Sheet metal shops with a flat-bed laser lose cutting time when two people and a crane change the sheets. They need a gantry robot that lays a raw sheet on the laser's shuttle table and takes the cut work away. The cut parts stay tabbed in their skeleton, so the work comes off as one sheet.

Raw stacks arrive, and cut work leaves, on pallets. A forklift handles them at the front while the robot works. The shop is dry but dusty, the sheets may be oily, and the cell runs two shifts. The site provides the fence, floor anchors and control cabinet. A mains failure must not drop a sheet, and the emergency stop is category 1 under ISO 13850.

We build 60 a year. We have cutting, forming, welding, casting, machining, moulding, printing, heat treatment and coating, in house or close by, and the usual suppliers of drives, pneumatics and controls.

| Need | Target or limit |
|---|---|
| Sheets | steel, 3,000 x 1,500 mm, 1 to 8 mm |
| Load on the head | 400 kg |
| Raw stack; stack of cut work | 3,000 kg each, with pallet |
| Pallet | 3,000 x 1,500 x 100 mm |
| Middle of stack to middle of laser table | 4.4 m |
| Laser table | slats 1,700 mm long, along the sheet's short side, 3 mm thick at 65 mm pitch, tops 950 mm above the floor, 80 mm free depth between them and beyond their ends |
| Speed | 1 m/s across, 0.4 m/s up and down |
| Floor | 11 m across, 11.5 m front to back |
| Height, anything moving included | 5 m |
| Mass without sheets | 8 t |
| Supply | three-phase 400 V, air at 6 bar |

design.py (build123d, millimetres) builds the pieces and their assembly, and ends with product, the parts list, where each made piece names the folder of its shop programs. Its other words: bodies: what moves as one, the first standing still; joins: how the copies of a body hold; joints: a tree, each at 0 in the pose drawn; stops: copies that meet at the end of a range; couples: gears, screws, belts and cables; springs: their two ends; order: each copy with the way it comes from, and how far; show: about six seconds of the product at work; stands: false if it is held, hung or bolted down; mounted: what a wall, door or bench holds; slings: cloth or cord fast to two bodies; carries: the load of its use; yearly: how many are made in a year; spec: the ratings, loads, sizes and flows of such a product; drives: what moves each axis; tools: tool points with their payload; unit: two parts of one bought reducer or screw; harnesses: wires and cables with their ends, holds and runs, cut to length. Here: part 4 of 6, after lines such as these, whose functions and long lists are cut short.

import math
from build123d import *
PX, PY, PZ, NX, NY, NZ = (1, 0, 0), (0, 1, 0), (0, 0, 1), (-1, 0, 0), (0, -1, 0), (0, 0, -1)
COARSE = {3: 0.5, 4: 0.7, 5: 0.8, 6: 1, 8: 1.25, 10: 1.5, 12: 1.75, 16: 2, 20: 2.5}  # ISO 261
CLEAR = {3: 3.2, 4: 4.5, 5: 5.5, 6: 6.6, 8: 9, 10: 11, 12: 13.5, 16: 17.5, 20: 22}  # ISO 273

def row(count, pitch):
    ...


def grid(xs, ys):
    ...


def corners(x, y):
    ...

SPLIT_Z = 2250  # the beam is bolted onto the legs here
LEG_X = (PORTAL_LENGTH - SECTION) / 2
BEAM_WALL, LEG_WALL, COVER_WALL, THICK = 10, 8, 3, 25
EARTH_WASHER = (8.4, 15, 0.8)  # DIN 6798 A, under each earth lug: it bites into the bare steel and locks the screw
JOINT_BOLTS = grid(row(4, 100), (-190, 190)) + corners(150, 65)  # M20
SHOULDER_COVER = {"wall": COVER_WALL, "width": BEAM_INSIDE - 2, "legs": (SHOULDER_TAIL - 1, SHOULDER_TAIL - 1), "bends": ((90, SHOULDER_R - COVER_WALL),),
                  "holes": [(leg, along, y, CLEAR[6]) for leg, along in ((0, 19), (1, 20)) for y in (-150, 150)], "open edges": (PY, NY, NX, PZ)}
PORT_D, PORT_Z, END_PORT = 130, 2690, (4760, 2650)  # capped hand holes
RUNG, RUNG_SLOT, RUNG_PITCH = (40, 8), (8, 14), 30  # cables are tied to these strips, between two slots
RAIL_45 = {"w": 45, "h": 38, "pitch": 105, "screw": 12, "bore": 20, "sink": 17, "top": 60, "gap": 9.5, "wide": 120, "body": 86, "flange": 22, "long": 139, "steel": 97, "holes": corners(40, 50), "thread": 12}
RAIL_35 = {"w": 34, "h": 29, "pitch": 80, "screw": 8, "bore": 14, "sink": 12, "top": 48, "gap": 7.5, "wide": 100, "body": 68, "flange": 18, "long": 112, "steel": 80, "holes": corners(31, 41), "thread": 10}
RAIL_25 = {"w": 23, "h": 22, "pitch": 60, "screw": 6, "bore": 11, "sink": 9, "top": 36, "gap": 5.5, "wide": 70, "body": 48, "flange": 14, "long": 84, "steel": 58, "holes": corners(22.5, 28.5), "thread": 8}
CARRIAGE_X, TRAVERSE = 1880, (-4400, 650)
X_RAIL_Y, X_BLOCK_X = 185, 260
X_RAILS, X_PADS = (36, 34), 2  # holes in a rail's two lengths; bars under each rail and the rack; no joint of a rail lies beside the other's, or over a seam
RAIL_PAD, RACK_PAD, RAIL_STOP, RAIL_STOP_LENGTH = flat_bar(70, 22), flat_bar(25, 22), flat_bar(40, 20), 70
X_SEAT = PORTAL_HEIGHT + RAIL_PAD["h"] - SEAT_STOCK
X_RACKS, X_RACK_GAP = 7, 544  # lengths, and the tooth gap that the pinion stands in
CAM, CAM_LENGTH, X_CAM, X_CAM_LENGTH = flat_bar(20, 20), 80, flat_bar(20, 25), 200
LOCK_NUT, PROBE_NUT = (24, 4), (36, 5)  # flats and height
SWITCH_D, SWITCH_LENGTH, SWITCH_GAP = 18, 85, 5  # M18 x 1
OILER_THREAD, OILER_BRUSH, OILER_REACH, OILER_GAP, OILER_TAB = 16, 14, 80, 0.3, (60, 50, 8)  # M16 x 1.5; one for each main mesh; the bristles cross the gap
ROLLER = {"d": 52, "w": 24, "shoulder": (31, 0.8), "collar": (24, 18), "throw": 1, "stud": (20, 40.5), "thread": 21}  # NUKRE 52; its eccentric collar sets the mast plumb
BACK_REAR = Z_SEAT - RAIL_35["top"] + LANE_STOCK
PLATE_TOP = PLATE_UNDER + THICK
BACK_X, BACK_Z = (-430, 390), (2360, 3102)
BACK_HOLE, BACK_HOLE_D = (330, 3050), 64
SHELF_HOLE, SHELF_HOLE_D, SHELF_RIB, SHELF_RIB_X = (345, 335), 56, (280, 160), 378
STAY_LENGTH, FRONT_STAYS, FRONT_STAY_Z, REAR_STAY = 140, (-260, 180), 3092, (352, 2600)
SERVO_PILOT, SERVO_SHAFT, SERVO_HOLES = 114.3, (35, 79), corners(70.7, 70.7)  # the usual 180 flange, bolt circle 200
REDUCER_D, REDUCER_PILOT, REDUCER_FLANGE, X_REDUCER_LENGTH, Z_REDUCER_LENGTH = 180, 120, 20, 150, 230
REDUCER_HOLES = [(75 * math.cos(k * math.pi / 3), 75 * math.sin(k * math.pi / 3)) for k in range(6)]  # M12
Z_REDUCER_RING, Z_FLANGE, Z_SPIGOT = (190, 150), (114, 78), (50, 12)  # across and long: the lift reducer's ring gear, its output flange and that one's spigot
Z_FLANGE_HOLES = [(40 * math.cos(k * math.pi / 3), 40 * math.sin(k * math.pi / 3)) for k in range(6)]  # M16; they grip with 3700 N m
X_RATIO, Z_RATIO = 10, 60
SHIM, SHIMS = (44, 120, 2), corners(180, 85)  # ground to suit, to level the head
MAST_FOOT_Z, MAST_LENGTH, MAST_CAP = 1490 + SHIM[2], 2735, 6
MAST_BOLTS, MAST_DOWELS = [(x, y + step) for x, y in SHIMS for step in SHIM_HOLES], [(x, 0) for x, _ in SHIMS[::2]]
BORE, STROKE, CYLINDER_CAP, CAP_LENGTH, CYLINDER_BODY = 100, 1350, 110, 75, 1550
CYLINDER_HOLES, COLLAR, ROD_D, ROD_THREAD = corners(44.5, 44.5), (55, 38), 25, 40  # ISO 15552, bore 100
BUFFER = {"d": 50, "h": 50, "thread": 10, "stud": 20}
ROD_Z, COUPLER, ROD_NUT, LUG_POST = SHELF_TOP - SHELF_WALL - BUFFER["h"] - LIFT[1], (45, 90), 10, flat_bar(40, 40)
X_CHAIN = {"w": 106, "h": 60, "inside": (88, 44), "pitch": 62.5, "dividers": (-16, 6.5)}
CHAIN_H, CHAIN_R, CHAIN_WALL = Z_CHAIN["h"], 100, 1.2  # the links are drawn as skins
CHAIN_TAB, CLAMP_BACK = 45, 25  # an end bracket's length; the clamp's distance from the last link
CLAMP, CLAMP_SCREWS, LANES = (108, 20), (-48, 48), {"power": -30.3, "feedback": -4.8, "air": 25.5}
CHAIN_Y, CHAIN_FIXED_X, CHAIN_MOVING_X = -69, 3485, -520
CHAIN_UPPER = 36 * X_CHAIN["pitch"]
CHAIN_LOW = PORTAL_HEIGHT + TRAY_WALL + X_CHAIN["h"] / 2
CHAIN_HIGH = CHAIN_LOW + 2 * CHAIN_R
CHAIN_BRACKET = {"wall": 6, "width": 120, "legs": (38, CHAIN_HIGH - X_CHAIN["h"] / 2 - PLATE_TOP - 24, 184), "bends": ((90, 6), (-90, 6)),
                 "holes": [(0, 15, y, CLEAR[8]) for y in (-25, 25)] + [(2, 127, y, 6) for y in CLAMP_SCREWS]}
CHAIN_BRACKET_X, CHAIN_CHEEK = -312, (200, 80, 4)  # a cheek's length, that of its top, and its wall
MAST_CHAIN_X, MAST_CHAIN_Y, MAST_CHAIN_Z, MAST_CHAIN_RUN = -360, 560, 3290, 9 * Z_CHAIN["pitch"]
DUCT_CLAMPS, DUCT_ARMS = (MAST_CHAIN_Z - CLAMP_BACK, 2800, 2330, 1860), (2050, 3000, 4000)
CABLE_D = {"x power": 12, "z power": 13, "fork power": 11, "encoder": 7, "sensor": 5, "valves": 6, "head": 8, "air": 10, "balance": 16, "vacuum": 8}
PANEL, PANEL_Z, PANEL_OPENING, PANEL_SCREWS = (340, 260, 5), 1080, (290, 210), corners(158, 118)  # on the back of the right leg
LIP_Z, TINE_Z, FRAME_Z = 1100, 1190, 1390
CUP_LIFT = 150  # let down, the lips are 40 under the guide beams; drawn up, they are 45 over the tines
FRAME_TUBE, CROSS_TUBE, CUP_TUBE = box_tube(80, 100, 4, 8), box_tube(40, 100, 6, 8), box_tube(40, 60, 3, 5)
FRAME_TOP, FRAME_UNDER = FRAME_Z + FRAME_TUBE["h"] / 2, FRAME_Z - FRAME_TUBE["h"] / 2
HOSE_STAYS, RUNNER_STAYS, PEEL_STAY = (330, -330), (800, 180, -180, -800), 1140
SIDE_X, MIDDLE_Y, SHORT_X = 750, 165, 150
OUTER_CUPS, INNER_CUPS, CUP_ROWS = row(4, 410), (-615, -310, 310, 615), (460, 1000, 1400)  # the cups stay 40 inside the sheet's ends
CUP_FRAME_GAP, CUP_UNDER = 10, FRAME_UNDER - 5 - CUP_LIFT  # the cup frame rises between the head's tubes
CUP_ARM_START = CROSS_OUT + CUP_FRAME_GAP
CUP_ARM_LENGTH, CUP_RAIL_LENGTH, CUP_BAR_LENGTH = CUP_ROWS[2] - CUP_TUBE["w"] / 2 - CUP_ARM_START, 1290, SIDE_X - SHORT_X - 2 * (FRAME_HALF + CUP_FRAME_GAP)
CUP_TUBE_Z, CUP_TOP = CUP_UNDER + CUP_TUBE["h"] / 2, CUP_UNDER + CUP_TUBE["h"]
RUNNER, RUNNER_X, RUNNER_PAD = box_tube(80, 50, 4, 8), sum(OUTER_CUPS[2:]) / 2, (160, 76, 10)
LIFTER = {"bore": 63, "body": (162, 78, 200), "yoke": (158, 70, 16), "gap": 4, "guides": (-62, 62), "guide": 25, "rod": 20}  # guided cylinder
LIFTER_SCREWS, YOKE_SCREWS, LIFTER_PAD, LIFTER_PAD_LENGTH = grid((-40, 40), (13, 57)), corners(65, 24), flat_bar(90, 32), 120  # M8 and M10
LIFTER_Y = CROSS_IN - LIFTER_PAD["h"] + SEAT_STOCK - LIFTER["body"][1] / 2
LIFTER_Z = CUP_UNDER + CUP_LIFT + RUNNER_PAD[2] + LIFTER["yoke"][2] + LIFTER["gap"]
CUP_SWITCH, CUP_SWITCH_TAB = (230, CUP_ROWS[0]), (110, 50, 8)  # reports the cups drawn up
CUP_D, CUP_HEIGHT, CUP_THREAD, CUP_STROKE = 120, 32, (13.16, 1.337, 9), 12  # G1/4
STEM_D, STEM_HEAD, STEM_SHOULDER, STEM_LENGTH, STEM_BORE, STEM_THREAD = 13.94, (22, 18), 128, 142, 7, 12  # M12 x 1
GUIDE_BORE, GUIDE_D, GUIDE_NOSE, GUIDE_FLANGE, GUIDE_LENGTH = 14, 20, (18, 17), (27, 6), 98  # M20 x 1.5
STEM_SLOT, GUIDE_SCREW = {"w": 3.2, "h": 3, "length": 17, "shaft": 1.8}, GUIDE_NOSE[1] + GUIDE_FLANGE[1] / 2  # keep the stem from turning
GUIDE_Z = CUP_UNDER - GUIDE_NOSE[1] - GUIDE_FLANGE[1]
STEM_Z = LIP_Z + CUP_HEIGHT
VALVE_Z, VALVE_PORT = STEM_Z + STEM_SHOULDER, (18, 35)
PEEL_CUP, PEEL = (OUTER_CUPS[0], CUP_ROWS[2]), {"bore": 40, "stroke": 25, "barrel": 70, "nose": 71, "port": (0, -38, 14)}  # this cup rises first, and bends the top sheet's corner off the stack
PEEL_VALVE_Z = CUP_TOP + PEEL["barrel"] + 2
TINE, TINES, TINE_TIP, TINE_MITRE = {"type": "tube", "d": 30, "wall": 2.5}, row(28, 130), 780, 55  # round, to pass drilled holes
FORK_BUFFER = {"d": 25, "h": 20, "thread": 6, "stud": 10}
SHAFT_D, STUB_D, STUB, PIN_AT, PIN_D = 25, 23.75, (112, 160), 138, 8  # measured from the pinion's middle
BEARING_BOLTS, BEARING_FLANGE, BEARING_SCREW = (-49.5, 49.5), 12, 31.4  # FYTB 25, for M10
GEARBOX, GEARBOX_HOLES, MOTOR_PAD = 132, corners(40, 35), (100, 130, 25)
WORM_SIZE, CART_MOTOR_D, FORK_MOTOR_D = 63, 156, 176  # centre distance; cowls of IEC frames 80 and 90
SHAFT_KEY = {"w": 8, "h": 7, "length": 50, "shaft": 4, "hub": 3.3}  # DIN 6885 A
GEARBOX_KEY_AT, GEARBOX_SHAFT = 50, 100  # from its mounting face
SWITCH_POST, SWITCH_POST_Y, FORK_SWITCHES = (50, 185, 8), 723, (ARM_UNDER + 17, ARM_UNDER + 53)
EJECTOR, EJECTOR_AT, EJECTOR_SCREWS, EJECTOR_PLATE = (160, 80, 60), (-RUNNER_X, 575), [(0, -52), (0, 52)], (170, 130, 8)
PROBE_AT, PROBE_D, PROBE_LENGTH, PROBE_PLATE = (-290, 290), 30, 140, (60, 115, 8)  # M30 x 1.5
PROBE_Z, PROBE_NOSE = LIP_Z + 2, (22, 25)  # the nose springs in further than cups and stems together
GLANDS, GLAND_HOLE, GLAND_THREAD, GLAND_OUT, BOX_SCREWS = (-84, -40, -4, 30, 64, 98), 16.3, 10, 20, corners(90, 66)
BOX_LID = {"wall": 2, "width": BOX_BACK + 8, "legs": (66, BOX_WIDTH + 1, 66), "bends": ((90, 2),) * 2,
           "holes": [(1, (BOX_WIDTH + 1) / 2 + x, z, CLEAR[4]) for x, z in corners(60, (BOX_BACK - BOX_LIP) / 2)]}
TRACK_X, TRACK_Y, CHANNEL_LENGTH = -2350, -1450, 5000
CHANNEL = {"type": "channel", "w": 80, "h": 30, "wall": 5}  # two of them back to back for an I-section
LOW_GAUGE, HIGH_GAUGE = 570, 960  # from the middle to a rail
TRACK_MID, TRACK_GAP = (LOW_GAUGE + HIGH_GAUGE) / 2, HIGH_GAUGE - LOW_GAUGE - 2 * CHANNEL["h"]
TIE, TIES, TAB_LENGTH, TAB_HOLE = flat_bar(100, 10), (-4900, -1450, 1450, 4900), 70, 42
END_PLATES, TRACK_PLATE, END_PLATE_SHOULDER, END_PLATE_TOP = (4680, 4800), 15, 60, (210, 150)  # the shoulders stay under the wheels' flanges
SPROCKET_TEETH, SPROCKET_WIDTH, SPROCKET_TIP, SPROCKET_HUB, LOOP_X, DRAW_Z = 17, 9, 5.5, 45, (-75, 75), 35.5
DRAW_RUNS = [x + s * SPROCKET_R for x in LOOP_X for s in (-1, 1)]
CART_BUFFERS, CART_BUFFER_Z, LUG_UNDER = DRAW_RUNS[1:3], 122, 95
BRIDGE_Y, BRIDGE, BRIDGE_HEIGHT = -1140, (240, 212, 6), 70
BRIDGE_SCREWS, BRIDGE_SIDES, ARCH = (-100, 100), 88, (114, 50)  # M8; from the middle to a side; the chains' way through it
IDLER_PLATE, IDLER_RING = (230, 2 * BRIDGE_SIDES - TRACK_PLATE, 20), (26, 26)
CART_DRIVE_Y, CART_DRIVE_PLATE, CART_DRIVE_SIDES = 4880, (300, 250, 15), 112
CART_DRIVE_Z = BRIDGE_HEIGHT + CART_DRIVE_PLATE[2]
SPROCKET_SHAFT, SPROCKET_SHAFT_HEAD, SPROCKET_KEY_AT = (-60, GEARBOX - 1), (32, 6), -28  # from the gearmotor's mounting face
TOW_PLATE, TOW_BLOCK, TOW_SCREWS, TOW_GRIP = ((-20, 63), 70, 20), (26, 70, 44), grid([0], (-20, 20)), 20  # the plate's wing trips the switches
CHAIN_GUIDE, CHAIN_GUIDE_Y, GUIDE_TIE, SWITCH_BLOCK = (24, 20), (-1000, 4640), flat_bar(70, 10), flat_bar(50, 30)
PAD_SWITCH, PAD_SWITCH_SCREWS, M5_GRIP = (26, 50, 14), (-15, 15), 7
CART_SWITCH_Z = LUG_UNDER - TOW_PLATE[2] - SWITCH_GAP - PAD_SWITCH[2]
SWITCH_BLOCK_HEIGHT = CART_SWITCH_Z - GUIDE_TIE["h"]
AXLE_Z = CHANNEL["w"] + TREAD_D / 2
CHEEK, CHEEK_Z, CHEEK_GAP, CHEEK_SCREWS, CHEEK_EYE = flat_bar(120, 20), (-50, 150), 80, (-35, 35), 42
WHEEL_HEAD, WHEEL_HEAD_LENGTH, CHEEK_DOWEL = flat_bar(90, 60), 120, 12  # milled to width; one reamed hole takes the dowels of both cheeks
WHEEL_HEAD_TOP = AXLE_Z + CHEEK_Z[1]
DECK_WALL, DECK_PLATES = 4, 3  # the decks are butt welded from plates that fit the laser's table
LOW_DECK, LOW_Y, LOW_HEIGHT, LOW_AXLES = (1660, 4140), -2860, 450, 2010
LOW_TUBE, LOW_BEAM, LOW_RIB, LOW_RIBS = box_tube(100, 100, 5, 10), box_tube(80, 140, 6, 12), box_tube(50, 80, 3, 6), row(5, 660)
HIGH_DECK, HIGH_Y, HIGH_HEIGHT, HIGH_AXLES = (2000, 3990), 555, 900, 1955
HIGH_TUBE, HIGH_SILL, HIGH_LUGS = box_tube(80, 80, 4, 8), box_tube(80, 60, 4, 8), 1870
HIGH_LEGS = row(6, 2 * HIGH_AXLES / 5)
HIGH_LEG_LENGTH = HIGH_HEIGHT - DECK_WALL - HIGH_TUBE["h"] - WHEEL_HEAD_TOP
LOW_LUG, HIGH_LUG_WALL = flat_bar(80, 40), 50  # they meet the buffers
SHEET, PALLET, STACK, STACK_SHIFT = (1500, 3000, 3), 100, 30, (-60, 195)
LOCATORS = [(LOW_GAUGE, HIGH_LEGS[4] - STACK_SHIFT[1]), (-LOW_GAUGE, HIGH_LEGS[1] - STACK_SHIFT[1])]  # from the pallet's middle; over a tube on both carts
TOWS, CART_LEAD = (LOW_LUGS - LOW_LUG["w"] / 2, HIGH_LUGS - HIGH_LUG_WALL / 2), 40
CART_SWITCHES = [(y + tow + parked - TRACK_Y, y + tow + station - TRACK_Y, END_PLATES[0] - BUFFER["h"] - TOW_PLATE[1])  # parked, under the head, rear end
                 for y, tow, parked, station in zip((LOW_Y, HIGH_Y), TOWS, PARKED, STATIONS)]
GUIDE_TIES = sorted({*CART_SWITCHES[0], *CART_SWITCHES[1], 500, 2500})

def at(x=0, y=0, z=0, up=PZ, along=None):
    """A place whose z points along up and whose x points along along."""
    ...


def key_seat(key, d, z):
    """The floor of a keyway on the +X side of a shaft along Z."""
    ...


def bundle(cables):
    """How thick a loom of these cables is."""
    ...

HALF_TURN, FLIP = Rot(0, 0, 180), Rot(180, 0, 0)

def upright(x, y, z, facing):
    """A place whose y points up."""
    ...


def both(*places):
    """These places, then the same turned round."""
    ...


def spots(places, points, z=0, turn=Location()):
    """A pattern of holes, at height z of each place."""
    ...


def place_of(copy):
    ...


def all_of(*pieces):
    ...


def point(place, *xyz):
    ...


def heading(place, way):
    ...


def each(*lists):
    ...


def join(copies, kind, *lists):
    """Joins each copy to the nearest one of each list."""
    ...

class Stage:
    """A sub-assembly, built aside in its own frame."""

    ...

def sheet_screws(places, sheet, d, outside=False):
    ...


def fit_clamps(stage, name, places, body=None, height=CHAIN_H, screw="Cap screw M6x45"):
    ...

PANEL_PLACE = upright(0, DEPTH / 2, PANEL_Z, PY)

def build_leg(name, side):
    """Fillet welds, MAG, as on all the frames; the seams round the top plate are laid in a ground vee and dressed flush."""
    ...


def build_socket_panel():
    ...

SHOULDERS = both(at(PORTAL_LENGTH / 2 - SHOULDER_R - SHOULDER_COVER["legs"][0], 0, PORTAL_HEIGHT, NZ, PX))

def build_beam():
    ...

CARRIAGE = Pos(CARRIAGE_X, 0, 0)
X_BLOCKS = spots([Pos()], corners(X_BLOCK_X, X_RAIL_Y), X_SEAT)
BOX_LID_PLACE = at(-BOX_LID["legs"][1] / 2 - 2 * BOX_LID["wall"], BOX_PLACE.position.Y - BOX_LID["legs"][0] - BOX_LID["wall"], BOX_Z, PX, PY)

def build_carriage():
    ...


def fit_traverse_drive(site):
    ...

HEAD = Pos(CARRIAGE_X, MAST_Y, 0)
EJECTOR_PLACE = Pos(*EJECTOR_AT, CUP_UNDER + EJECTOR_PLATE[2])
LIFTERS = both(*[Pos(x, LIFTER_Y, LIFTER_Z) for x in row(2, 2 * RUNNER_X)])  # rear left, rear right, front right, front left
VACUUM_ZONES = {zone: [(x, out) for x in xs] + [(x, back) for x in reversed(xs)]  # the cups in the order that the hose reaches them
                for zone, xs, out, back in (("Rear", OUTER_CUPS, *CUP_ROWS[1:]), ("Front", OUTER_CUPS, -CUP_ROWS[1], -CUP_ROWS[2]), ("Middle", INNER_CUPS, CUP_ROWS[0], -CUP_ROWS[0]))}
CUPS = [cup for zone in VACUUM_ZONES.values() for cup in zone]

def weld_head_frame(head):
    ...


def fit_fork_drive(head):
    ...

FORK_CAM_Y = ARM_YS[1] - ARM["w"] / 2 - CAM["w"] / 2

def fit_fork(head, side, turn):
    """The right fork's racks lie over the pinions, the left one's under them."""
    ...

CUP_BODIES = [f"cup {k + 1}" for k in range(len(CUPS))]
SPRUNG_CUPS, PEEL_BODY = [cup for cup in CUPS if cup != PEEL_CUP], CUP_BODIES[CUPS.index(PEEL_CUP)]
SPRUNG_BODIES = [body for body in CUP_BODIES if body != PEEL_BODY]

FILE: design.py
def weld_cup_frame(frame):
    z, stay_x = CUP_UNDER - RUNNER["h"] / 2, RUNNER_X + (RUNNER["w"] + STAY_LENGTH) / 2
    runners = frame.put("Cup runner", both(at(RUNNER_X, 0, z, PZ, PY)))
    middles = frame.put("Runner tie", both(Pos(0, MIDDLE_Y, z)), weld=each(runners))
    ties = frame.put("Cup arm tie", spots([Pos()], corners(RUNNER_X, CUP_ARM_START + CUP_TUBE["w"] / 2), CUP_TUBE_Z), weld=[runners])
    arms = frame.put("Cup arm", both(*[at(x, CUP_ARM_START + CUP_ARM_LENGTH / 2, CUP_TUBE_Z, PZ, PY) for x in OUTER_CUPS]), weld=[ties])
    join(arms, "weld", frame.put("Cup end bar", both(Pos(0, CUP_ROWS[2], CUP_TUBE_Z))))
    frame.put("Cup bar", both(*[Pos((SIDE_X + SHORT_X) / 2, y, CUP_TUBE_Z) for y in row(2, 2 * CUP_ROWS[0])]), weld=[runners])
    frame.put("Runner pad", spots([Pos()], corners(RUNNER_X, LIFTER_Y), CUP_UNDER), weld=[runners])
    frame.put("Ejector plate", [Pos(*EJECTOR_AT, CUP_UNDER)], weld=[runners])
    frame.put("Probe plate", [Pos(*PROBE_AT, z)], weld=[middles])
    frame.put("Cable stay", spots([Pos()], grid([-stay_x], RUNNER_STAYS) + grid([stay_x], RUNNER_STAYS[1:3]), CUP_UNDER - RUNNER["h"] + RUNNER["r"]), weld=[runners])
    frame.put("Cable stay", [Pos(PEEL_CUP[0] + (CUP_TUBE["w"] + STAY_LENGTH) / 2, PEEL_STAY, CUP_UNDER + CUP_TUBE["r"])], weld=[arms])


def fit_cups(frame):
    """Each stem slides in its guide by itself; the rod of the peel cylinder carries one corner cup."""
    frame.put("Cup guide", spots([Pos()], SPRUNG_CUPS, GUIDE_Z), NZ)
    frame.put("Thin nut M20x1.5", spots([Pos()], SPRUNG_CUPS, CUP_TOP))
    frame.put("Cup spring", spots([Pos()], SPRUNG_CUPS, STEM_Z + STEM_HEAD[1]), NZ)
    frame.put("Cup stem", spots([Pos()], SPRUNG_CUPS, STEM_Z), NZ, body=SPRUNG_BODIES)
    frame.put("Set screw M3x8", spots([Pos()], SPRUNG_CUPS, GUIDE_Z + GUIDE_SCREW, at(GUIDE_FLANGE[0] / 2, up=PX)), travel=30)
    peel = Pos(*PEEL_CUP, CUP_TOP)
    frame.unit([("Peel cylinder body", peel, None), ("Peel cylinder rod", peel, PEEL_BODY)], PZ)
    frame.put("Thin nut M20x1.5", [Pos(*PEEL_CUP, CUP_UNDER) * FLIP])
    last = [zone[-1] for zone in VACUUM_ZONES.values()]
    for valve, cups in (("Saving valve", [cup for cup in CUPS if cup not in last]), ("End saving valve", last)):
        frame.put(valve, [Pos(*cup, PEEL_VALVE_Z if cup == PEEL_CUP else VALVE_Z) for cup in cups], body=[CUP_BODIES[CUPS.index(cup)] for cup in cups])
    frame.put("Suction cup", spots([Pos()], CUPS, LIP_Z), NZ, body=CUP_BODIES)


def build_cup_frame():
    frame = Stage("cup frame", "cup frame", HEAD)
    weld_cup_frame(frame)
    fit_cups(frame)
    frame.put("Vacuum generator", [EJECTOR_PLACE])
    frame.put("Button screw M6x12", spots([EJECTOR_PLACE], EJECTOR_SCREWS, 6))
    frame.put("Thickness probe", [Pos(*PROBE_AT, PROBE_Z)])
    frame.put("Probe lock nut", [Pos(*PROBE_AT, CUP_UNDER - RUNNER["h"] / 2) * FLIP])
    return frame


def build_head():
    head = Stage("head", "mast", HEAD)
    weld_head_frame(head)
    fit_fork_drive(head)
    for place in LIFTERS:
        head.unit([("Cup cylinder body", place, None), ("Cup cylinder rod", place, "cup frame")], PZ)
    head.put("Cap screw M8x90", [place * at(x, -LIFTER["body"][1] / 2, z, NY) for place in LIFTERS for x, z in LIFTER_SCREWS], travel=120)
    fit_fork(head, "right", Location())
    fit_fork(head, "left", HALF_TURN)
    head.put("Proximity switch", [at(SHORT_X, FORK_CAM_Y - CAM["w"] / 2 - SWITCH_GAP, z, NY) for z in FORK_SWITCHES])
    head.put("Switch lock nut", [at(SHORT_X, SWITCH_POST_Y - SWITCH_POST[2], z, NY) for z in FORK_SWITCHES])
    head.fit(build_cup_frame(), NZ)
    head.put("Cap screw M10x25", spots(LIFTERS, YOKE_SCREWS, CUP_UNDER - LIFTER_Z, FLIP), body="cup frame")
    head.put("Proximity switch", [Pos(*CUP_SWITCH, CUP_TOP + CUP_LIFT + SWITCH_GAP)])
    head.put("Switch lock nut", [Pos(*CUP_SWITCH, FRAME_TOP + CUP_SWITCH_TAB[2])])
    head.put("Levelling shim", spots([Pos()], SHIMS, FRAME_TOP + THICK))
    return head


CARTS, CART_PLACES = ("low cart", "high cart"), ("parked", "station", "end")


def build_cart_drives(frame):
    """Both gearmotors stand back to back on one plate, each over its sprocket."""
    drives = Stage("cart drives", frame=frame * Pos(0, CART_DRIVE_Y, CART_DRIVE_Z))
    drives.put("Cart drive plate", [Pos(0, 0, -CART_DRIVE_PLATE[2])])
    for cart, x, way in zip(CARTS, LOOP_X, (NX, PX)):
        motor, body = at(x, along=way), cart + " sprocket"
        drives.unit([("Cart gearmotor case", motor, None), ("Cart gearmotor output", motor, body)], PZ)
        drives.put("Cap screw M8x150", spots([motor], GEARBOX_HOLES, GEARBOX))
        shaft = Stage(body + " shaft", body, drives.frame * motor)
        shaft.put("Sprocket shaft", [Pos()])
        shaft.put("Shaft key", [key_seat(SHAFT_KEY, SHAFT_D, z) for z in (SPROCKET_KEY_AT, GEARBOX_KEY_AT)])
        drives.fit(shaft, PZ)
        drives.put("Drive sprocket", [motor * Pos(0, 0, DRAW_Z - CART_DRIVE_Z)], NZ, body=body)
        drives.put("Set screw M8x8", [motor * at(SHAFT_D / 2 - SHAFT_KEY["shaft"] + SHAFT_KEY["h"] + 8, 0, SPROCKET_KEY_AT, PX)], body=body)
    return drives

def fit_draw_chains(track):
    """From the idlers under the bridge to the gearmotors at the rear end."""
    guides = [at(x, 0, GUIDE_TIE["h"], PZ, PY) for x in DRAW_RUNS]
    track.put("Chain guide", guides)
    switches = [Pos(x, y, CART_SWITCH_Z) for x, ys in zip(LOOP_X, CART_SWITCHES) for y in ys]
    track.put("Cart switch", switches)
    track.put("Cap screw M5x12", spots(guides, grid(GUIDE_TIES, [0]), M5_GRIP) + spots(switches, grid([0], PAD_SWITCH_SCREWS), M5_GRIP))
    for cart, x in zip(CARTS, LOOP_X):
        idler = Pos(x, BRIDGE_Y, DRAW_Z)
        track.unit([("Idler inner ring", idler, None), ("Idler sprocket", idler, cart + " idler")], PZ)
    track.put("Cap screw M16x45", spots([Pos()], grid(LOOP_X, [BRIDGE_Y]), IDLER_PLATE[2] + IDLER_RING[1]))
    track.fit(build_cart_drives(track.frame), PZ)
    track.put("Cap screw M8x30", spots([Pos(0, CART_DRIVE_Y, 0)], grid(BRIDGE_SCREWS, row(2, 2 * CART_DRIVE_SIDES)), CART_DRIVE_Z))
    for x in LOOP_X:
        track.put("Draw chain", [at(x, (BRIDGE_Y + CART_DRIVE_Y) / 2, DRAW_Z, PZ, PY)])
        track.route(in_place="threaded")
    track.put("Switch bridge top", [Pos(0, BRIDGE_Y, BRIDGE_HEIGHT)])
    track.put("Cap screw M8x20", spots([Pos(0, BRIDGE_Y, BRIDGE_HEIGHT)], grid(BRIDGE_SCREWS, row(2, 2 * BRIDGE_SIDES)), BRIDGE[2]))
    track.put("End buffer", [at(x, -way[1] * END_PLATES[0], CART_BUFFER_Z, way) for x in CART_BUFFERS for way in (PY, NY)])


def build_track(name, side):
    track, middle = Stage(name, frame=Pos(TRACK_X, TRACK_Y, 0)), side * TRACK_MID

    def rail(gauge):
        """Four channels: the two that look inward, then the two that look outward."""
        halves = [track.seam("Track channel", [at(side * gauge, y, CHANNEL["w"] / 2, (s, 0, 0), PY) for y in row(2, CHANNEL_LENGTH)], outward) for s in (-side, side)]
        join(halves[1], "weld", halves[0])
        return halves

    outward = (side, 0, 0)
    inside, low = rail(LOW_GAUGE)
    plates = track.put("Track tie", [Pos(middle, y, TIE["h"] / 2) for y in TIES], outward, weld=[low])
    stop, end = END_PLATES
    if side > 0:
        uprights = (("Track end plate", -end), ("Track stop plate", -stop), ("Rear stop plate", stop + THICK))
        sides = [y + s * half for y, half in ((BRIDGE_Y, BRIDGE_SIDES), (CART_DRIVE_Y, CART_DRIVE_SIDES)) for s in (-1, 1)]
        walls = track.put("Switch bridge side", [upright(middle, y + TRACK_PLATE / 2, 0, NY) for y in sides], outward, weld=[low])
        track.put("Idler plate", [Pos(middle, BRIDGE_Y, 0)], weld=each(walls[:2]))
        ties = track.put("Guide tie", [Pos(middle, y, GUIDE_TIE["h"] / 2) for y in GUIDE_TIES], outward, weld=[low])
        track.put("Switch block", [at(middle + x, y, CART_SWITCH_Z - SWITCH_BLOCK_HEIGHT / 2, PX, PZ) for x, ys in zip(LOOP_X, CART_SWITCHES) for y in ys], PZ, weld=[ties])
        plates += walls + ties
    else:
        uprights = [("Track end plate", back) for y in END_PLATES for back in (-y, y + TRACK_PLATE)]
    for plate, back in uprights:
        plates += track.put(plate, [upright(middle, back, 0, NY)], outward, weld=[low])
    high, outside = rail(HIGH_GAUGE)
    join(plates, "weld", high)
    for gauge, s, channels in ((LOW_GAUGE, -side, inside), (HIGH_GAUGE, side, outside)):
        track.put("Anchor tab", [at(side * gauge + s * (CHANNEL["h"] + TAB_LENGTH / 2), y, TIE["h"] / 2, PZ, (s, 0, 0)) for y in TIES], weld=[channels])
    track.put("Earth lock washer", [Pos(middle, TIES[2], TIE["h"])])
    track.put("Earth screw M8x10", [Pos(middle, TIES[2], TIE["h"] + EARTH_WASHER[2])])
    if side > 0:
        fit_draw_chains(track.within(track.body, track.frame * Pos(middle, 0, 0)))
    return track


WHEELS = {}  # body: its cart, and its wheel


def finish_cart(cart, gauge, axles, lugs, deck):
    """Pallet locators, the chain's anchor under the rear lug, and four idle wheels."""
    k = CARTS.index(cart.name)
    tow = at(TRACK_MID + CART_BUFFERS[k], TOWS[k], LUG_UNDER - TOW_PLATE[2], PZ, (NX, PX)[k])
    cart.put("Pallet locator", spots([Pos(0, STACK_SHIFT[k], 0)], LOCATORS, (LOW_HEIGHT, HIGH_HEIGHT)[k]), weld=[deck])
    cart.put("Tow plate", [tow], NZ, weld=[lugs])
    cart.put("Chain anchor", [tow], NZ)
    cart.put("Cap screw M8x35", spots([tow], TOW_SCREWS, -TOW_GRIP, FLIP))
    for x, y in corners(gauge, axles):
        body = f"{cart.name} {'rear' if y > 0 else 'front'} {'right' if x > 0 else 'left'} wheel"
        unit, centre = Stage(body, cart.body, cart.frame), at(x, y, AXLE_Z, NX, NY)
        shaft = unit.put("Idle axle", [centre], body=body)
        WHEELS[body] = (cart.name, unit.put("Cart wheel" if x < 0 else "Plain cart wheel", [centre], PX, body=body, press=[shaft])[0])
        cheeks = [at(x + s * (CHEEK_GAP + CHEEK["h"]) / 2, y, AXLE_Z, (-s, 0, 0), PZ) for s in (-1, 1)]
        # Each bearing is pressed by its outer ring into the cheek, which lies flat on the anvil; a sleeve through the cheek's eye then presses the inner ring onto the axle
        for side, way, inward, cheek in zip(("left", "right"), (NX, PX), (PX, NX), cheeks):
            housing, seat = Stage(f"{body} {side} cheek", cart.body, cart.frame), at(x + way[0] * CHEEK_GAP / 2, y, AXLE_Z, way)
            bore = housing.put("Wheel cheek", [cheek])
            inner, outer = housing.unit([("Wheel bearing inner ring", seat, body), ("Wheel bearing outer ring", seat, None)], inward)
            join(outer, "press", bore)
            unit.fit(housing, way)
            join(inner, "press", shaft)
        cart.fit(unit, NZ)
        level = CHEEK_Z[1] - WHEEL_HEAD["h"] / 2
        cart.put("Dowel pin 12x40", spots(cheeks, [(level, 0)], 40 - CHEEK["h"] / 2, FLIP), travel=60, press=[all_of("Wheel head")[-4:]])
        cart.put("Cap screw M12x35", spots(cheeks, grid([level], CHEEK_SCREWS), -CHEEK["h"] / 2, FLIP), travel=60)


def build_low_cart():
    cart, top = Stage("low cart", "low cart", Pos(TRACK_X, LOW_Y, 0)), LOW_HEIGHT - DECK_WALL
    z, end = top - LOW_TUBE["h"] / 2, (LOW_DECK[1] - LOW_TUBE["w"]) / 2
    ribs = cart.put("Low cross tube", [Pos(0, y, top - LOW_RIB["h"] / 2) for y in LOW_RIBS])
    longs = cart.put("Low long tube", both(at(LOW_GAUGE, 0, top - LOW_BEAM["h"] / 2, PZ, PY)), weld=each(ribs))
    ends = cart.put("Low end tube", both(Pos(0, end, z)), weld=each(longs))
    cart.put("Low tube cap", both(*[upright(LOW_DECK[0] / 2 - DECK_WALL, y, z, PX) for y in (-end, end)]), weld=[ends])
    legs = cart.put("Low leg", [at(x, y, (WHEEL_HEAD_TOP + top - LOW_TUBE["h"]) / 2, PX, PZ) for x, y in corners(LOW_GAUGE, LOW_AXLES)], NZ, weld=[ends])
    cart.put("Wheel head", [at(x, y, WHEEL_HEAD_TOP - WHEEL_HEAD["h"] / 2, PZ, PY) for x, y in corners(LOW_GAUGE, LOW_AXLES)], NZ, weld=[legs])
    lugs = cart.put("Low lug", [at(TRACK_MID + CART_BUFFERS[0], y, (LUG_UNDER + top - LOW_TUBE["h"]) / 2, PX, PZ) for y in (-end, end)], NZ, weld=[ends])
    join(ends + ribs, "weld", cart.seam("Low deck plate", [Pos(0, y, top) for y in row(DECK_PLATES, LOW_DECK[1] / DECK_PLATES)], weld=each(longs)))
    finish_cart(cart, LOW_GAUGE, LOW_AXLES, lugs, all_of("Low deck plate"))
    return cart


def build_high_cart():
    cart, top = Stage("high cart", "high cart", Pos(TRACK_X, HIGH_Y, 0)), HIGH_HEIGHT - DECK_WALL
    z, sill_z = top - HIGH_TUBE["h"] / 2, WHEEL_HEAD_TOP - WHEEL_HEAD["h"] / 2
    ribs = cart.put("High cross tube", [Pos(0, y, z) for y in HIGH_LEGS])
    longs = cart.put("High long tube", both(at(HIGH_GAUGE, 0, z, PZ, PY)), weld=each(ribs))
    cart.put("High tube cap", both(*[upright(x, HIGH_DECK[1] / 2 - DECK_WALL, z, PY) for x in (-HIGH_GAUGE, HIGH_GAUGE)]), weld=[longs])
    legs = cart.put("High leg", [at(x, y, WHEEL_HEAD_TOP + HIGH_LEG_LENGTH / 2, PX, PZ) for y, x in grid(HIGH_LEGS, (-HIGH_GAUGE, HIGH_GAUGE))], NZ, weld=[longs])
    heads = cart.put("Wheel head", [at(x, y, sill_z, PZ, PY) for x, y in corners(HIGH_GAUGE, HIGH_AXLES)], NZ, weld=[legs])
    sills = cart.put("High sill", both(at(HIGH_GAUGE, 0, sill_z, PZ, PY)), NZ, weld=[heads[::2], heads[1::2]])
    join(legs[2:-2], "weld", sills)
    lugs = cart.put("High lug", [upright(TRACK_MID + CART_BUFFERS[1], y, LUG_UNDER, NY) for y in (HIGH_LUG_WALL - HIGH_LUGS, HIGH_LUGS)], NZ, weld=[sills])
    join(ribs, "weld", cart.seam("High deck plate", [Pos(0, y, top) for y in row(DECK_PLATES, HIGH_DECK[1] / DECK_PLATES)], weld=each(longs)))
    finish_cart(cart, HIGH_GAUGE, HIGH_AXLES, lugs, all_of("High deck plate"))
    return cart


def fit_chains(site):
    bracket = CARRIAGE * at(CHAIN_BRACKET_X, CHAIN_Y, PLATE_TOP, PZ, NX)
    carrier, half = Stage("chain bracket", "carriage", bracket), CHAIN_BRACKET["width"] / 2
    shelf, x = carrier.put("Chain bracket", [Pos()]), CHAIN_BRACKET["legs"][0] + CHAIN_BRACKET["wall"]
    for y, way in ((-half, NY), (half + CHAIN_CHEEK[2], PY)):
        carrier.put("Chain cheek", [upright(x, y, CHAIN_HIGH - X_CHAIN["h"] / 2 - PLATE_TOP, NY)], way, weld=[shelf])
    site.fit(carrier, PZ)
    site.put("Thread lock screw M8x20", sheet_screws([bracket], CHAIN_BRACKET, CLEAR[8]), body="carriage")
    site.put("Traverse energy chain", [CARRIAGE * upright(CHAIN_MOVING_X - CHAIN_UPPER, CHAIN_Y, CHAIN_LOW + CHAIN_R, NY)])
    site.route(in_place="threaded")  # link by link, under the carriage
    fit_clamps(site, "Traverse chain clamp", [Pos(CHAIN_FIXED_X + CLAMP_BACK, CHAIN_Y, CHAIN_LOW)], "portal", X_CHAIN["h"], "Cap screw M6x70")
    fit_clamps(site, "Traverse chain clamp", [CARRIAGE * Pos(CHAIN_MOVING_X + CLAMP_BACK, CHAIN_Y, CHAIN_HIGH)], "carriage", X_CHAIN["h"], "Cap screw M6x70")
    fit_clamps(site, "Carriage cable clamp", [CARRIAGE * at(MAST_CHAIN_X, BACK_REAR - THICK / 2, BACK_Z[1] + CHAIN_H / 2, PZ, PY)], "carriage")
    site.put("Lift energy chain", [CARRIAGE * at(MAST_CHAIN_X, MAST_CHAIN_Y + CHAIN_R, MAST_CHAIN_Z + MAST_CHAIN_RUN, PX, NZ)], NX, body="carriage")
    on_duct = [CARRIAGE * at(MAST_CHAIN_X, MAST_CHAIN_Y + 2 * CHAIN_R, z, NY, PZ) for z in DUCT_CLAMPS]
    fit_clamps(site, "Lift chain clamp", [CARRIAGE * at(MAST_CHAIN_X, MAST_CHAIN_Y, DUCT_CLAMPS[0], PY, NZ)], "carriage")
    fit_clamps(site, "Lift chain clamp", on_duct[:1], "mast")
    fit_clamps(site, "Duct cable clamp", on_duct[1:], "mast")


def build_machine():
    site = Stage("machine")
    site.fit(build_leg("left leg", -1), PZ)
    site.fit(build_leg("right leg", 1), PZ, 2300)
    site.fit(build_beam(), PZ)
    site.put("Hexagon bolt M20x50", spots(both(Pos(LEG_X, 0, SPLIT_Z)), JOINT_BOLTS, THICK), travel=750)
    blocks = [CARRIAGE * place for place in X_BLOCKS]
    for pair in (blocks[:2], blocks[2:]):
        site.put("Traverse block", pair, PX, 3500, "carriage")
    stops = spots([Pos()], corners((sum(X_RAILS) + 1) * RAIL_45["pitch"] / 2, X_RAIL_Y), X_SEAT + RAIL_STOP["h"] / 2)
    site.put("Rail stop", stops)
    site.put("Cap screw M12x35", spots(stops, [(0, 0)], RAIL_STOP["h"] / 2))
    site.fit(build_carriage(), PY)
    site.route(path=[[0, 0, 5], [0, 600, 0]])
    site.put("Sunk screw M12x45", spots(blocks, RAIL_45["holes"], PLATE_TOP - X_SEAT), body="carriage")
    fit_traverse_drive(site)
    site.fit(build_head(), NZ, 400)
    site.put("Cap screw M16x45", spots([HEAD], MAST_BOLTS, MAST_FOOT_Z), body="mast")
    fit_chains(site)
    site.fit(build_socket_panel(), PY, 800)
    site.put("Button screw M6x12", spots([Pos(LEG_X, 0, 0) * PANEL_PLACE], PANEL_SCREWS, PANEL[2]))
    site.put("Head box lid", [CARRIAGE * BOX_LID_PLACE], PY, 200, "mast")
    site.put("Button screw M4x8", sheet_screws([CARRIAGE * BOX_LID_PLACE], BOX_LID, CLEAR[4], outside=True), travel=200, body="mast")
    site.put("Shoulder cover", SHOULDERS, PZ, 500)
    site.put("Button screw M6x12", sheet_screws(SHOULDERS, SHOULDER_COVER, CLEAR[6], outside=True))
    site.fit(build_track("left track", -1), PZ)
    site.fit(build_track("right track", 1), PZ)
    carts = build_low_cart(), build_high_cart()
    for cart, deck, shift in zip(carts, (LOW_HEIGHT, HIGH_HEIGHT), STACK_SHIFT):
        site.fit(cart, PZ)
        site.route(path=[[0, 600, 0], [0, 0, 1000]])
        pallet = site.put("Pallet", [cart.frame * Pos(0, shift, deck)], body=cart.body, rests=[[cart.name.split()[0].capitalize() + " deck plate-2"]])
        site.put("Sheet stack", [cart.frame * Pos(0, shift, deck + PALLET)], body=cart.body, rests=[pallet])
    site.put("Raw sheet", [HEAD * Pos(0, 0, LIP_Z - SHEET[2])], NZ, body="cup frame")
    return site.steps


ORDER = build_machine()


# ---- Parts list ----
STEEL, SHEET_STEEL = "mild steel S235", "steel DC01"
WHITE, NAVY, LIGHT, TRACK_GREY, DARK = "#f2f2f0 paint", "#2a3158 paint", "#cfd0cf paint", "#a9a6a3 paint", "#55565a paint"
PALE, BLACK = "#dedad8 paint", "black plastic"


def made(material, finish, names, **more):
    return {name: {"folder": name.lower().replace(" ", "_"), "material": material, "finish": finish, **more} for name in names.split(", ")}


def bought(name, material, finish, grams, *threads, **more):
    return {"bought": name, "material": material, "finish": finish, "grams": grams, **({"threads": sum(threads, [])} if threads else {}), **more}


def tapped(d, points, z0, z1, pitch=None, male=False):
    return [{"male": male, "d": d, "pitch": pitch or COARSE[d], "from": [x, y, z0], "to": [x, y, z1]} for x, y in points]


def stud(d, z0, z1, pitch=None):
    return tapped(d, [(0, 0)], z0, z1, pitch, male=True)


def guide(axis, size, name, rail_grams, block_grams, finish="steel"):
    return {axis + " rail": bought(name, "steel", finish, rail_grams),
            axis + " block": bought(name, "steel", "blackened steel", block_grams, tapped(size["thread"], size["holes"], size["top"], size["top"] - size["flange"]))}


def servo_drive(axis, servo, servo_grams, reducer, length, reducer_grams, *flange):
    mounts = tapped(12, REDUCER_HOLES, 0, 22), tapped(12, SERVO_HOLES, length, length - REDUCER_FLANGE)
    return {axis + " servo stator": bought(servo, "aluminium", PALE, servo_grams[0]), axis + " servo rotor": bought(servo, "steel", "steel", servo_grams[1]),
            axis + " reducer case": bought(reducer, "steel", PALE, reducer_grams[0], *mounts),
            axis + " reducer output": bought(reducer, "steel", "steel", reducer_grams[1], *flange), axis + " reducer input": bought(reducer, "steel", "steel", 1300)}


def gearmotor(axis, ratio, kilowatts, grams):
    name = f"worm gear motor size {WORM_SIZE}, {ratio}:1, three-phase induction, 400 V {kilowatts} kW, with brake, encoder and inverter, hollow shaft 25"
    return {axis + " gearmotor case": bought(name, "aluminium", LIGHT, grams), axis + " gearmotor output": bought(name, "steel", "steel", 2200)}


CYLINDER = f"pneumatic cylinder ISO 15552, bore {BORE}, stroke {STROKE}, 6 bar, with hose-burst valve and elbow"
CUP_CYLINDER = f"guided pneumatic cylinder, bore {LIFTER['bore']}, stroke {CUP_LIFT}, 6 bar, plain bushes, with flow control and breather"
PEEL_CYLINDER = f"pneumatic cylinder, bore {PEEL['bore']}, stroke {PEEL['stroke']}, 6 bar, spring extended, hollow non-rotating through rod"
IDLER = f"idler sprocket 10B-1, {SPROCKET_TEETH} teeth, on a sealed ball bearing, bore 16"
X_GUIDE = "profile rail and carriage 45, flanged, 77.6 kN"
SUPPORT_ROLLER = "stud-type track roller NUKRE 52, crowned, with eccentric collar, M20 x 1.5, 29 kN"
FLANGE_BEARING = "oval flanged bearing unit FYTB 25, shaft 25, bolts 99 apart, with set screws"
# All screws, set screws and nuts on carriage, mast, head and carts go in with medium thread lock; cups and valves with thread sealant.
CAP_SCREWS = {5: (12,), 6: (25, 45, 70), 8: (20, 30, 35, 45, 90, 150), 10: (25, 35), 12: (30, 35, 55), 16: (45, 60)}
PIECES = {
    **made(STEEL, WHITE, "Base plate, Foot plate, Leg side, Leg face, Leg service face, Leg rib, Leg top plate, Toe bar, Toe cover, Leg rung, Socket panel, "
           "Centre web, Side web, End web, Ported end web, Top flange, Slotted top flange, Bottom flange, Beam diaphragm, Knee strip, Beam end plate, "
           "Beam joint plate, Shoulder bar, Shoulder cover, Beam rung, Rail pad, Rack pad, Rail stop, Traverse stop, Traverse stop rib, Traverse cam"),
    **made(STEEL, DARK, "Chain tray, Switch bridge top"),
    **made(STEEL, LIGHT, "Fork cam, Carriage plate, Back plate, Carriage gusset, Cylinder shelf, Shelf rib, Drive shelf, Chain post, Cable stay, Chain bracket, Chain cheek, "
           "Reducer plate, Reducer mount, Mast seat, Middle tube, Side tube, Short tube, Cross tube, Fork stop, Beam hanger, Hanger foot, Cup arm, Cup end bar, "
           "Cup bar, Switch post, Ejector plate, Probe plate, Gearmotor pad, Comb spine, Comb arm, Arm post, Post foot, Arm gusset, Arm pad, Rack post pad, "
           "Short rack post, Long rack post, Torque tube, Strike plate, Drive hanger, Lubricator tab, Hanger rib, Hanger gusset, Fork rail pad, Cup cylinder pad, Switch tab, "
           "Cup runner, Runner tie, Runner pad, Cup arm tie, Stripper bar, Stripper comb"),
    **made(STEEL, NAVY, "Mast tube, Mast cap, Mast foot, Mast pad, Rack bar, Rod lug, Lug rib, Lug post, Mast stop, Stop rib, Lift cam, Mast duct, Duct arm, Guide beam, Guide beam end, "
           "Guide beam pad, Low long tube, Low end tube, Low tube cap, Low cross tube, Low leg, Low deck plate, Low lug, High long tube, High tube cap, "
           "High cross tube, High leg, High sill, High deck plate, High lug, Wheel head, Wheel cheek, Tow plate, Pallet locator"),
    **made(SHEET_STEEL, NAVY, "Head box, Head box lid"),
    **made(STEEL, TRACK_GREY, "Track channel, Track tie, Anchor tab, Track end plate, Track stop plate, Rear stop plate, Switch bridge side, Idler plate, Cart drive plate, Guide tie, Switch block"),
    **made("structural steel S355", "zinc steel", "Tine"),
    **made("alloy steel 42CrMo4", "blackened steel", "Traverse pinion, Lift pinion, Fork rack, Front pinion shaft, Rear pinion shaft"),  # about 30 HRC; the two main pinions' teeth are hardened
    **made("steel C45", "blackened steel", "Idle axle, Sprocket shaft"),
    **made(SHEET_STEEL, "blackened steel", "Levelling shim, Post shim, Rack shim"),
    **made("steel C45", "zinc steel", "Cart wheel, Plain cart wheel"),
    **made("free-cutting steel 11SMnPb30", "blackened steel", "Cup stem"),
    **made("brass C360", "nickel", "Cup guide"),
    **made("spring steel", "blackened steel", "Cup spring"),
    **made("acetal (POM)", "#e4e4e2 plastic", "Tine sleeve"),
    **made("FR4", "green", "Head board"),
    **made(STEEL, LIGHT, "Roller lug, Spine pad"),
    **made("alloy steel 42CrMo4", WHITE, "Roller track"),  # about 30 HRC; its running face stays bare
    "Support roller stud": bought(SUPPORT_ROLLER, "steel", "steel", 270, stud(ROLLER["stud"][0], ROLLER["thread"] - ROLLER["stud"][1], -ROLLER["stud"][1], 1.5)),
    "Support roller ring": bought(SUPPORT_ROLLER, "steel", "steel", 200),
    **guide("Traverse", RAIL_45, X_GUIDE, 39300, 2790),
    "Short traverse rail": bought(X_GUIDE, "steel", "steel", 37100),
    **guide("Lift", RAIL_35, "profile rail and carriage 35, flanged, 49.5 kN", 15100, 1560, "blackened steel"),
    **guide("Fork", RAIL_25, "profile rail and carriage 25, flanged, 26.5 kN", 4750, 590),
    "Traverse rack": bought(f"gear rack module 3, 29 x 29, hardened and ground, matched set of {X_RACKS} x 999", "steel", "blackened steel", X_RACKS * 5700),
    "Lift rack": bought("gear rack module 4, 39 x 39 x 1508, hardened and ground", "steel", "blackened steel", 15700),
    **servo_drive("Traverse", "AC servo motor 400 V 2.9 kW, 18.6 N m, up to 3000 rpm, flange 180, with absolute encoder and 24 V brake of 32 N m", (16500, 6300),
                  f"planetary reducer 180, {X_RATIO}:1, 900 N m", X_REDUCER_LENGTH, (19000, 6200)),
    **servo_drive("Lift", "AC servo motor 400 V 4.4 kW, 28.4 N m, up to 3000 rpm, flange 180, with absolute encoder and 24 V brake of 43 N m", (21000, 8000),
                  f"planetary reducer 190 with output flange, {Z_RATIO}:1, 1800 N m", Z_REDUCER_LENGTH, (28000, 15000), tapped(16, Z_FLANGE_HOLES, -Z_FLANGE[1], 28 - Z_FLANGE[1])),
    **gearmotor("Fork", 15, 1.5, 23000), **gearmotor("Cart", 30, 0.75, 18000),
    "Balance cylinder body": bought(CYLINDER, "aluminium", PALE, 12500, tapped(10, CYLINDER_HOLES, 0, 18)),
    "Balance cylinder rod": bought(CYLINDER, "steel", "chrome", 6600, stud(20, 0, -ROD_THREAD, 1.5)),
    "Rod coupler": bought("floating rod coupler M20 x 1.5, 2 mm and 4 degrees each way, 10 kN", "steel", "blackened steel", 750,  # its ball is not drawn
                          stud(20, 0, -ROD_THREAD, 1.5), tapped(20, [(0, 0)], COUPLER[1], COUPLER[1] - ROD_THREAD + 5, 1.5)),
    "Cup cylinder body": bought(CUP_CYLINDER, "aluminium", LIGHT, 4300),
    "Cup cylinder rod": bought(CUP_CYLINDER, "steel", "chrome", 4000, tapped(10, YOKE_SCREWS, -CUP_LIFT - LIFTER["gap"] - LIFTER["yoke"][2], -CUP_LIFT - LIFTER["gap"])),
    "Peel cylinder body": bought(PEEL_CYLINDER, "aluminium", LIGHT, 260, stud(GUIDE_D, -PEEL["nose"], 25 - PEEL["nose"], 1.5)),
    "Peel cylinder rod": bought(PEEL_CYLINDER, "steel", "chrome", 240, stud(STEM_THREAD, PEEL_VALVE_Z - CUP_TOP, PEEL_VALVE_Z - CUP_TOP + STEM_LENGTH - STEM_SHOULDER, 1),
                                tapped(CUP_THREAD[0], [(0, 0)], STEM_Z - CUP_TOP, STEM_Z - CUP_TOP + CUP_THREAD[2] + 2, CUP_THREAD[1])),
    "Air receiver": bought("air receiver 60 l, 11 bar, with inlet check valve, drain and safety valve set to 6 bar", "steel", LIGHT, 24000),
    # A chain is one flexible piece
    "Traverse energy chain": bought("energy chain 106 x 60, inside 88 x 44, R100, 111 links, with dividers and end brackets", "PA6", BLACK, 14500, flexible=True),
    "Lift energy chain": bought("energy chain 90 x 36, inside 76 x 25, R100, 24 links, with end brackets", "PA6", BLACK, 1500, flexible=True),
    "Traverse chain clamp": bought("split strain relief clamp for three looms, large", "PA6", BLACK, 60),
    "Carriage cable clamp": bought("split cable clamp for three looms, medium", "PA6", BLACK, 75),
    "Lift chain clamp": bought("split strain relief clamp for three looms, small", "PA6", BLACK, 75),
    "Duct cable clamp": bought("split cable clamp for three looms, small", "PA6", BLACK, 80),
    "Port cap": bought(f"snap-in hole plug {PORT_D}", "LDPE", BLACK, 36),
    "Beam grommet": bought("snap-in grommet 220 x 100", "LDPE", BLACK, 22),
    "Back plate grommet": bought(f"snap-in grommet {BACK_HOLE_D}, for a wall of 25", "LDPE", BLACK, 12),
    "Shelf grommet": bought(f"snap-in grommet {SHELF_HOLE_D}, for a wall of 20", "LDPE", BLACK, 9),
    "Sleeve circlip": bought("circlip DIN 471 for shaft 50, 2 thick", "spring steel", "zinc steel", 12, flexible=True),
    "End buffer": bought("rubber buffer 50 x 50, stud M10", "rubber", "black rubber", 150, stud(BUFFER["thread"], 0, -BUFFER["stud"])),
    "Fork buffer": bought("rubber buffer 25 x 20, stud M6", "rubber", "black rubber", 20, stud(FORK_BUFFER["thread"], 0, -FORK_BUFFER["stud"])),
    "Traverse buffer": bought("hydraulic shock absorber 64, stroke 50, 1700 J, self-compensating, with rear flange", "steel", "blackened steel", 3700),  # body and plunger are drawn as one piece
    "Lubricator": bought("automatic lubricator 60 ml, with brush, M16 x 1.5", "PA6", "#e4e4e2 plastic", 170, stud(OILER_THREAD, 0, -14, 1.5)),
    "Proximity switch": bought("inductive proximity switch M18, 8 mm, PNP, 24 V 0.3 W, M12 socket", "brass", "nickel", 70, stud(SWITCH_D, 0, SWITCH_LENGTH - 6, 1)),
    "Cart switch": bought("flat inductive proximity switch, 10 mm, PNP, 24 V 0.3 W, with lead", "PBT", BLACK, 40),
    "Thickness probe": bought("sheet thickness sensor M30 with sprung nose, 0 to 10 V out, 24 V 3 W, M12 socket", "stainless steel", "steel", 350,
                              stud(PROBE_D, PROBE_NOSE[1], PROBE_LENGTH - 10, 1.5)),  # nose and body are drawn as one piece
    "Switch lock nut": bought("lock nut M18 x 1", "brass", "nickel", 8, tapped(SWITCH_D, [(0, 0)], 0, LOCK_NUT[1], 1)),
    "Probe lock nut": bought("lock nut M30 x 1.5", "brass", "nickel", 17, tapped(PROBE_D, [(0, 0)], 0, PROBE_NUT[1], 1.5)),
    "Motor socket": bought("M23 bulkhead socket, M25 x 1.5", "brass", "nickel", 110, stud(25, 0, -25, 1.5)),
    "Signal socket": bought("M12 bulkhead socket, M16 x 1.5", "brass", "nickel", 40, stud(16, 0, -25, 1.5)),
    "Air inlet": bought("push-in bulkhead fitting, M20 x 1.5", "brass", "nickel", 70, stud(20, 0, -25, 1.5)),
    "Emergency stop button": bought("emergency stop button 22 mm, two NC contacts, 24 V, with M12 socket", "PA6", "#c0281e plastic", 60, stud(22, 0, -15, 1.5)),
    "Stop button nut": bought("lock nut M22 x 1.5", "PA6", BLACK, 3, tapped(22, [(0, 0)], 0, 6, 1.5)),
    "Cable gland": bought("cable gland M16 x 1.5, for 4 to 6", "PA6", BLACK, 8, stud(16, 0, -GLAND_THREAD, 1.5)),
    "Trunk gland": bought("cable gland M16 x 1.5, for 6 to 10", "PA6", BLACK, 8, stud(16, 0, -GLAND_THREAD, 1.5)),
    "Valve gland": bought("cable gland M16 x 1.5, for 5 to 8", "PA6", BLACK, 8, stud(16, 0, -GLAND_THREAD, 1.5)),
    "Vacuum generator": bought("valve terminal 6 bar, 24 V 10 W: three normally open vacuum ejectors, each with check valve, blow-off and vacuum switch; "
                               "one closed-centre valve; one 3/2 valve", "aluminium", LIGHT, 1700),
    "Suction cup": bought(f"suction cup {CUP_D} mm, NBR, G1/4", "rubber", "black rubber", 190, stud(CUP_THREAD[0], CUP_HEIGHT, CUP_HEIGHT + CUP_THREAD[2], CUP_THREAD[1])),
    "Saving valve": bought("vacuum saving valve, tee for hose 8, M12 x 1", "aluminium", BLACK, 35, tapped(STEM_THREAD, [(0, 0)], 0, 16, 1)),
    "End saving valve": bought("vacuum saving valve, elbow for hose 8, M12 x 1", "aluminium", BLACK, 33, tapped(STEM_THREAD, [(0, 0)], 0, 16, 1)),
    "Flange bearing housing": bought(FLANGE_BEARING, "cast iron", LIGHT, 500),
    "Flange bearing inner ring": bought(FLANGE_BEARING, "steel", "steel", 130, [{"male": False, "d": 6, "pitch": 1, "from": [0, 16.8, BEARING_SCREW], "to": [0, SHAFT_D / 2, BEARING_SCREW]}]),
    "Wheel bearing inner ring": {"bought": "BEARING 6205"}, "Wheel bearing outer ring": {"bought": "BEARING 6205"},
    "Pinion key": bought("parallel key DIN6885 A 16 x 10 x 70, steel C45", "steel", "steel", 84),
    "Shaft key": bought("parallel key DIN6885 A 8 x 7 x 50, steel C45", "steel", "steel", 21),
    "Spring pin": bought("slotted spring pin 8 x 40, ISO 8752", "spring steel", "blackened steel", 9),
    "Draw chain": bought("roller chain ISO 606 10B-1, 22 kN, 12.3 m", "steel", "blackened steel", 11400),
    "Drive sprocket": bought(f"sprocket 10B-1, {SPROCKET_TEETH} teeth, hardened, bore 25 with keyway", "steel", "blackened steel", 750,
                             [{"male": False, "d": 8, "pitch": COARSE[8], **{side: [x, 0, CART_DRIVE_Z - DRAW_Z + SPROCKET_KEY_AT] for side, x in (("from", SPROCKET_HUB / 2), ("to", SHAFT_D / 2))}}]),
    "Idler sprocket": bought(IDLER, "steel", "blackened steel", 380), "Idler inner ring": bought(IDLER, "steel", "steel", 80),
    "Chain guide": bought("chain guide profile for 10B-1, 24 x 20, PE 1000 in a steel rail", "steel", TRACK_GREY, 4500),
    "Chain anchor": bought("chain anchor for 10B-1, with two tensioning bolts", "steel", "blackened steel", 450),
    "Pallet": bought("steel sheet pallet 3000 x 1500", "steel", "#b9b6b3 paint", 120000, prop=True),
    "Sheet stack": bought("stack of steel sheets 3000 x 1500", "steel", "#c4c1be paint", 1060000, prop=True),
    "Raw sheet": bought("steel sheet 3000 x 1500 x 3 in film", "steel", "#5c9cf0 paint", 106000, prop=True),
    **{f"Cap screw M{d}x{length}": {"bought": f"ISO4762 M{d}x{length}"} for d, lengths in CAP_SCREWS.items() for length in lengths},
    "Button screw M6x12": {"bought": "ISO7380 M6x12"}, "Button screw M4x8": {"bought": "ISO7380 M4x8"}, "Pan screw M3x6": {"bought": "ISO7045 M3x6"},
    "Hexagon bolt M20x50": {"bought": "ISO4017 M20x50"}, "Hexagon bolt M10x50": {"bought": "ISO4017 M10x50"}, "Earth screw M8x10": {"bought": "ISO4017 M8x10"},
    **{"Sunk screw " + size: {"bought": "ISO10642 " + size} for size in ("M8x45", "M10x40", "M12x45")},
    "Earth lock washer": bought("serrated lock washer DIN 6798 A 8.4, for M8", "spring steel", "zinc steel", 0.8),
    "Clinch nut": {"bought": "CLINCH M4"}, "Thread lock screw M8x20": {"bought": "ISO4762 M8x20"},
    **{"Set screw " + size: {"bought": "ISO4026 " + size} for size in ("M3x8", "M6x6", "M6x20", "M8x8")},
    "Nut M20x1.5": {"bought": "ISO4032 M20x1.5"}, "Thin nut M20x1.5": {"bought": "ISO4035 M20x1.5"}, "Thin nut M16x1.5": {"bought": "ISO4035 M16x1.5"},
    "Dowel pin 16x40": {"bought": "ISO2338 16x40"}, "Dowel pin 12x40": {"bought": "ISO2338 12x40"}, "Board standoff": {"bought": "STANDOFF M3x16"},
}


# ---- Motion ----
def slide(name, on, moves, copy, axis, travel, **more):
    return {"name": name, "type": "slide", "on": on, "moves": moves, "at": point(place_of(copy)), "axis": list(axis), "range": list(travel), **more}


def spindle(body, on, copy):
    """It turns about the copy's own z."""
    return {"name": body, "type": "hinge", "on": on, "moves": body, "at": point(place_of(copy)), "axis": heading(place_of(copy), PZ)}


def degrees_a_mm(gear):
    return 360 / (math.pi * gear["module"] * gear["teeth"])


OVER_CARTS, ON_LOW_STACK = TRACK_X - CARRIAGE_X, LOW_HEIGHT + PALLET + STACK + SHEET[2] - LIP_Z
OVER_HIGH_STACK = HIGH_HEIGHT + PALLET + STACK + TINE["d"] - TINE_Z
ON_SLATS = 950 + SHEET[2] - LIP_Z  # the laser's slats end 950 above the floor; let down, the cups lay the sheet on them

# ---- Wiring and hoses ----
# Supply rails, each with its breaker in the control cabinet, which is left out; they enter by the socket panel on the right leg, or from the floor duct:
#   400 V from servo amplifier X, 10 A (28 A peak): traverse servo, by the cable from socket 1; its encoder, 5 V 0.2 A, by that from socket 4
#   400 V from servo amplifier Z, 13 A (limited to 25 A peak): lift servo, by the cable from socket 2; its encoder, 5 V 0.2 A, by that from socket 5
#   24 V 1 A from each amplifier's brake output: traverse and lift brakes, by a pair in that servo's cable
#   400 V 4 A from a contactor: the fork gearmotor's own inverter, which works its brake and reads its encoder, by the hybrid cable from socket 3; its bus pair is twisted and has its own screen
#   400 V 2 A from a contactor for each cart: its gearmotor's inverter at the track's rear end, by such a cable from the floor duct; the carts carry nothing electric
#   24 V 1 A from the control supply: head board, and from it the fork and cup frame switches, the thickness probe, and the valve terminal, whose three vacuum switches lie in series
#   24 V inputs of the controller: traverse and lift limit switches; for each cart a switch for parked, under the head and rear end
#   24 V of the safety relay, two channels: stop button, category 1: all drives brake under power, and after 0.5 s torque and contactors go off and all five brakes drop
#     If the mains fail, the traverse brake alone stops 2.1 t from 1 m/s in 220 (7.1 kN); vacuum stays on, and the cup frame stays where it is
#   Earth: a core to each motor, and a lead of its own to the portal and to each track
#   Air, 6 bar: to the valve terminal, and from it to the peel cylinder and the four cup cylinders; these draw the cup frame up, and its weight lets it down
#   Air, set to 3.5 bar with the mast up: to the receiver and both balance cylinders, which squeeze it to 5.4 bar in a fast stroke down (5.2 to 7.9 kN)
# The forks shut only with the cups drawn up; the head travels with a sheet only while all three circuits hold their vacuum and the probe reads one thickness.
# It crosses with a raw sheet only with the forks shut under it.
# The machine works inside a fence, which belongs to the site: racks, pinions, chains and forks have no guards of their own.
HEAD_PLUGS = {"J1": ["24V_IN", "GND", "OPEN", "SHUT", "VAC_OFF", "BLOW", "VAC_OK", "THICK", "RAISE", "LOWER", "PEEL", "CUPS_UP"],
              "J2": ["+24V", "GND", "VAC_OFF", "BLOW", "VAC_OK", "RAISE", "LOWER", "PEEL"],
              "J3": ["+24V", "GND", "THICK"], "J4": ["+24V", "GND", "OPEN"], "J5": ["+24V", "GND", "SHUT"], "J6": ["+24V", "GND", "CUPS_UP"]}
SERVO_PINS = ("1", "2", "6", "3", "4", "5")  # M23 5 + PE: U, V, W, the leading earth contact, brake
HYBRID_PINS = ("1", "4", "3", "2", "7", "8")  # M23 3 + PE + 4: three phases, the leading earth contact, bus on C and D
COLOURS = ("white", "brown", "green", "yellow", "grey", "pink", "blue", "red", "black", "violet", "grey-pink", "red-blue")  # DIN 47100
SENSOR_COLOURS = ("brown", "blue", "black", "white", "grey")
SENSOR_PINS = ("1", "3", "4", "2", "5")  # IEC 60947-5-2: plus, minus, signals
PANEL_FACE = Pos(LEG_X, 0, 0) * PANEL_PLACE
WIRED_AFTER = all_of("Cap screw M6x45")[-1]


def end(copy, by, spot=(0, 0, 0), out=PZ, **more):
    """A cable's end on a bought unit, in that unit's own frame."""
    return {"on": copy, "by": by, "at": point(place_of(copy), *spot), "out": heading(place_of(copy), out), **more}


def panel_end(copy, by):
    return end(copy, by, (0, 0, -25), NZ, keyed="coding and label")


def tie(copy, bridge, cables, along, under=False):
    """On a bridge of a rung or stay, counted from its middle."""
    lift = bundle(cables) / 2 + 0.5
    return {"tie": copy, "at": point(place_of(copy), bridge * RUNG_PITCH, 0, -lift if under else RUNG[1] + lift), "along": list(along)}


def lane(copy, loom, way=PX):
    return {"by": copy, "at": point(place_of(copy), 0, LANES[loom], 0), "along": heading(place_of(copy), way)}


def cable(kind, size, start, finish, nets, amps, pins=None, colours=COLOURS):
    pins = pins or [(str(k + 1),) * 2 for k in range(len(nets))]
    amps = amps if isinstance(amps, list) else [amps] * len(nets)
    return {"kind": kind, "d": CABLE_D[size], "from": start, "to": finish, "cores": [[net, *pair, colour, a] for net, pair, colour, a in zip(nets, pins, colours, amps)]}


def motor_cable(kind, size, start, finish, name, amps, pair=("BRAKE+", "BRAKE-"), pins=SERVO_PINS):
    colours = ("black", "brown", "grey", "green-yellow", "white 0.75 mm2", "blue 0.75 mm2")
    nets = [f"{name}_{phase}" for phase in "UVW"] + ["PE"] + [f"{name}_{net}" for net in pair]
    return cable(kind, size, start, finish, nets, [amps] * 3 + [0, 1, 1], list(zip(pins, pins)), colours)


def hybrid_cable(start, finish, name, amps):
    return motor_cable("6x1.5 hybrid chain cable, with a screened twisted pair", "fork power", start, finish, name, amps, ("BUS_A", "BUS_B"), HYBRID_PINS)


def hose(size, start, finish):
    d = CABLE_D[size]
    return {"kind": f"PU hose {d}x{round(0.7 * d)}" + (" white" if size == "vacuum" else ""), "d": d, "from": start, "to": finish}
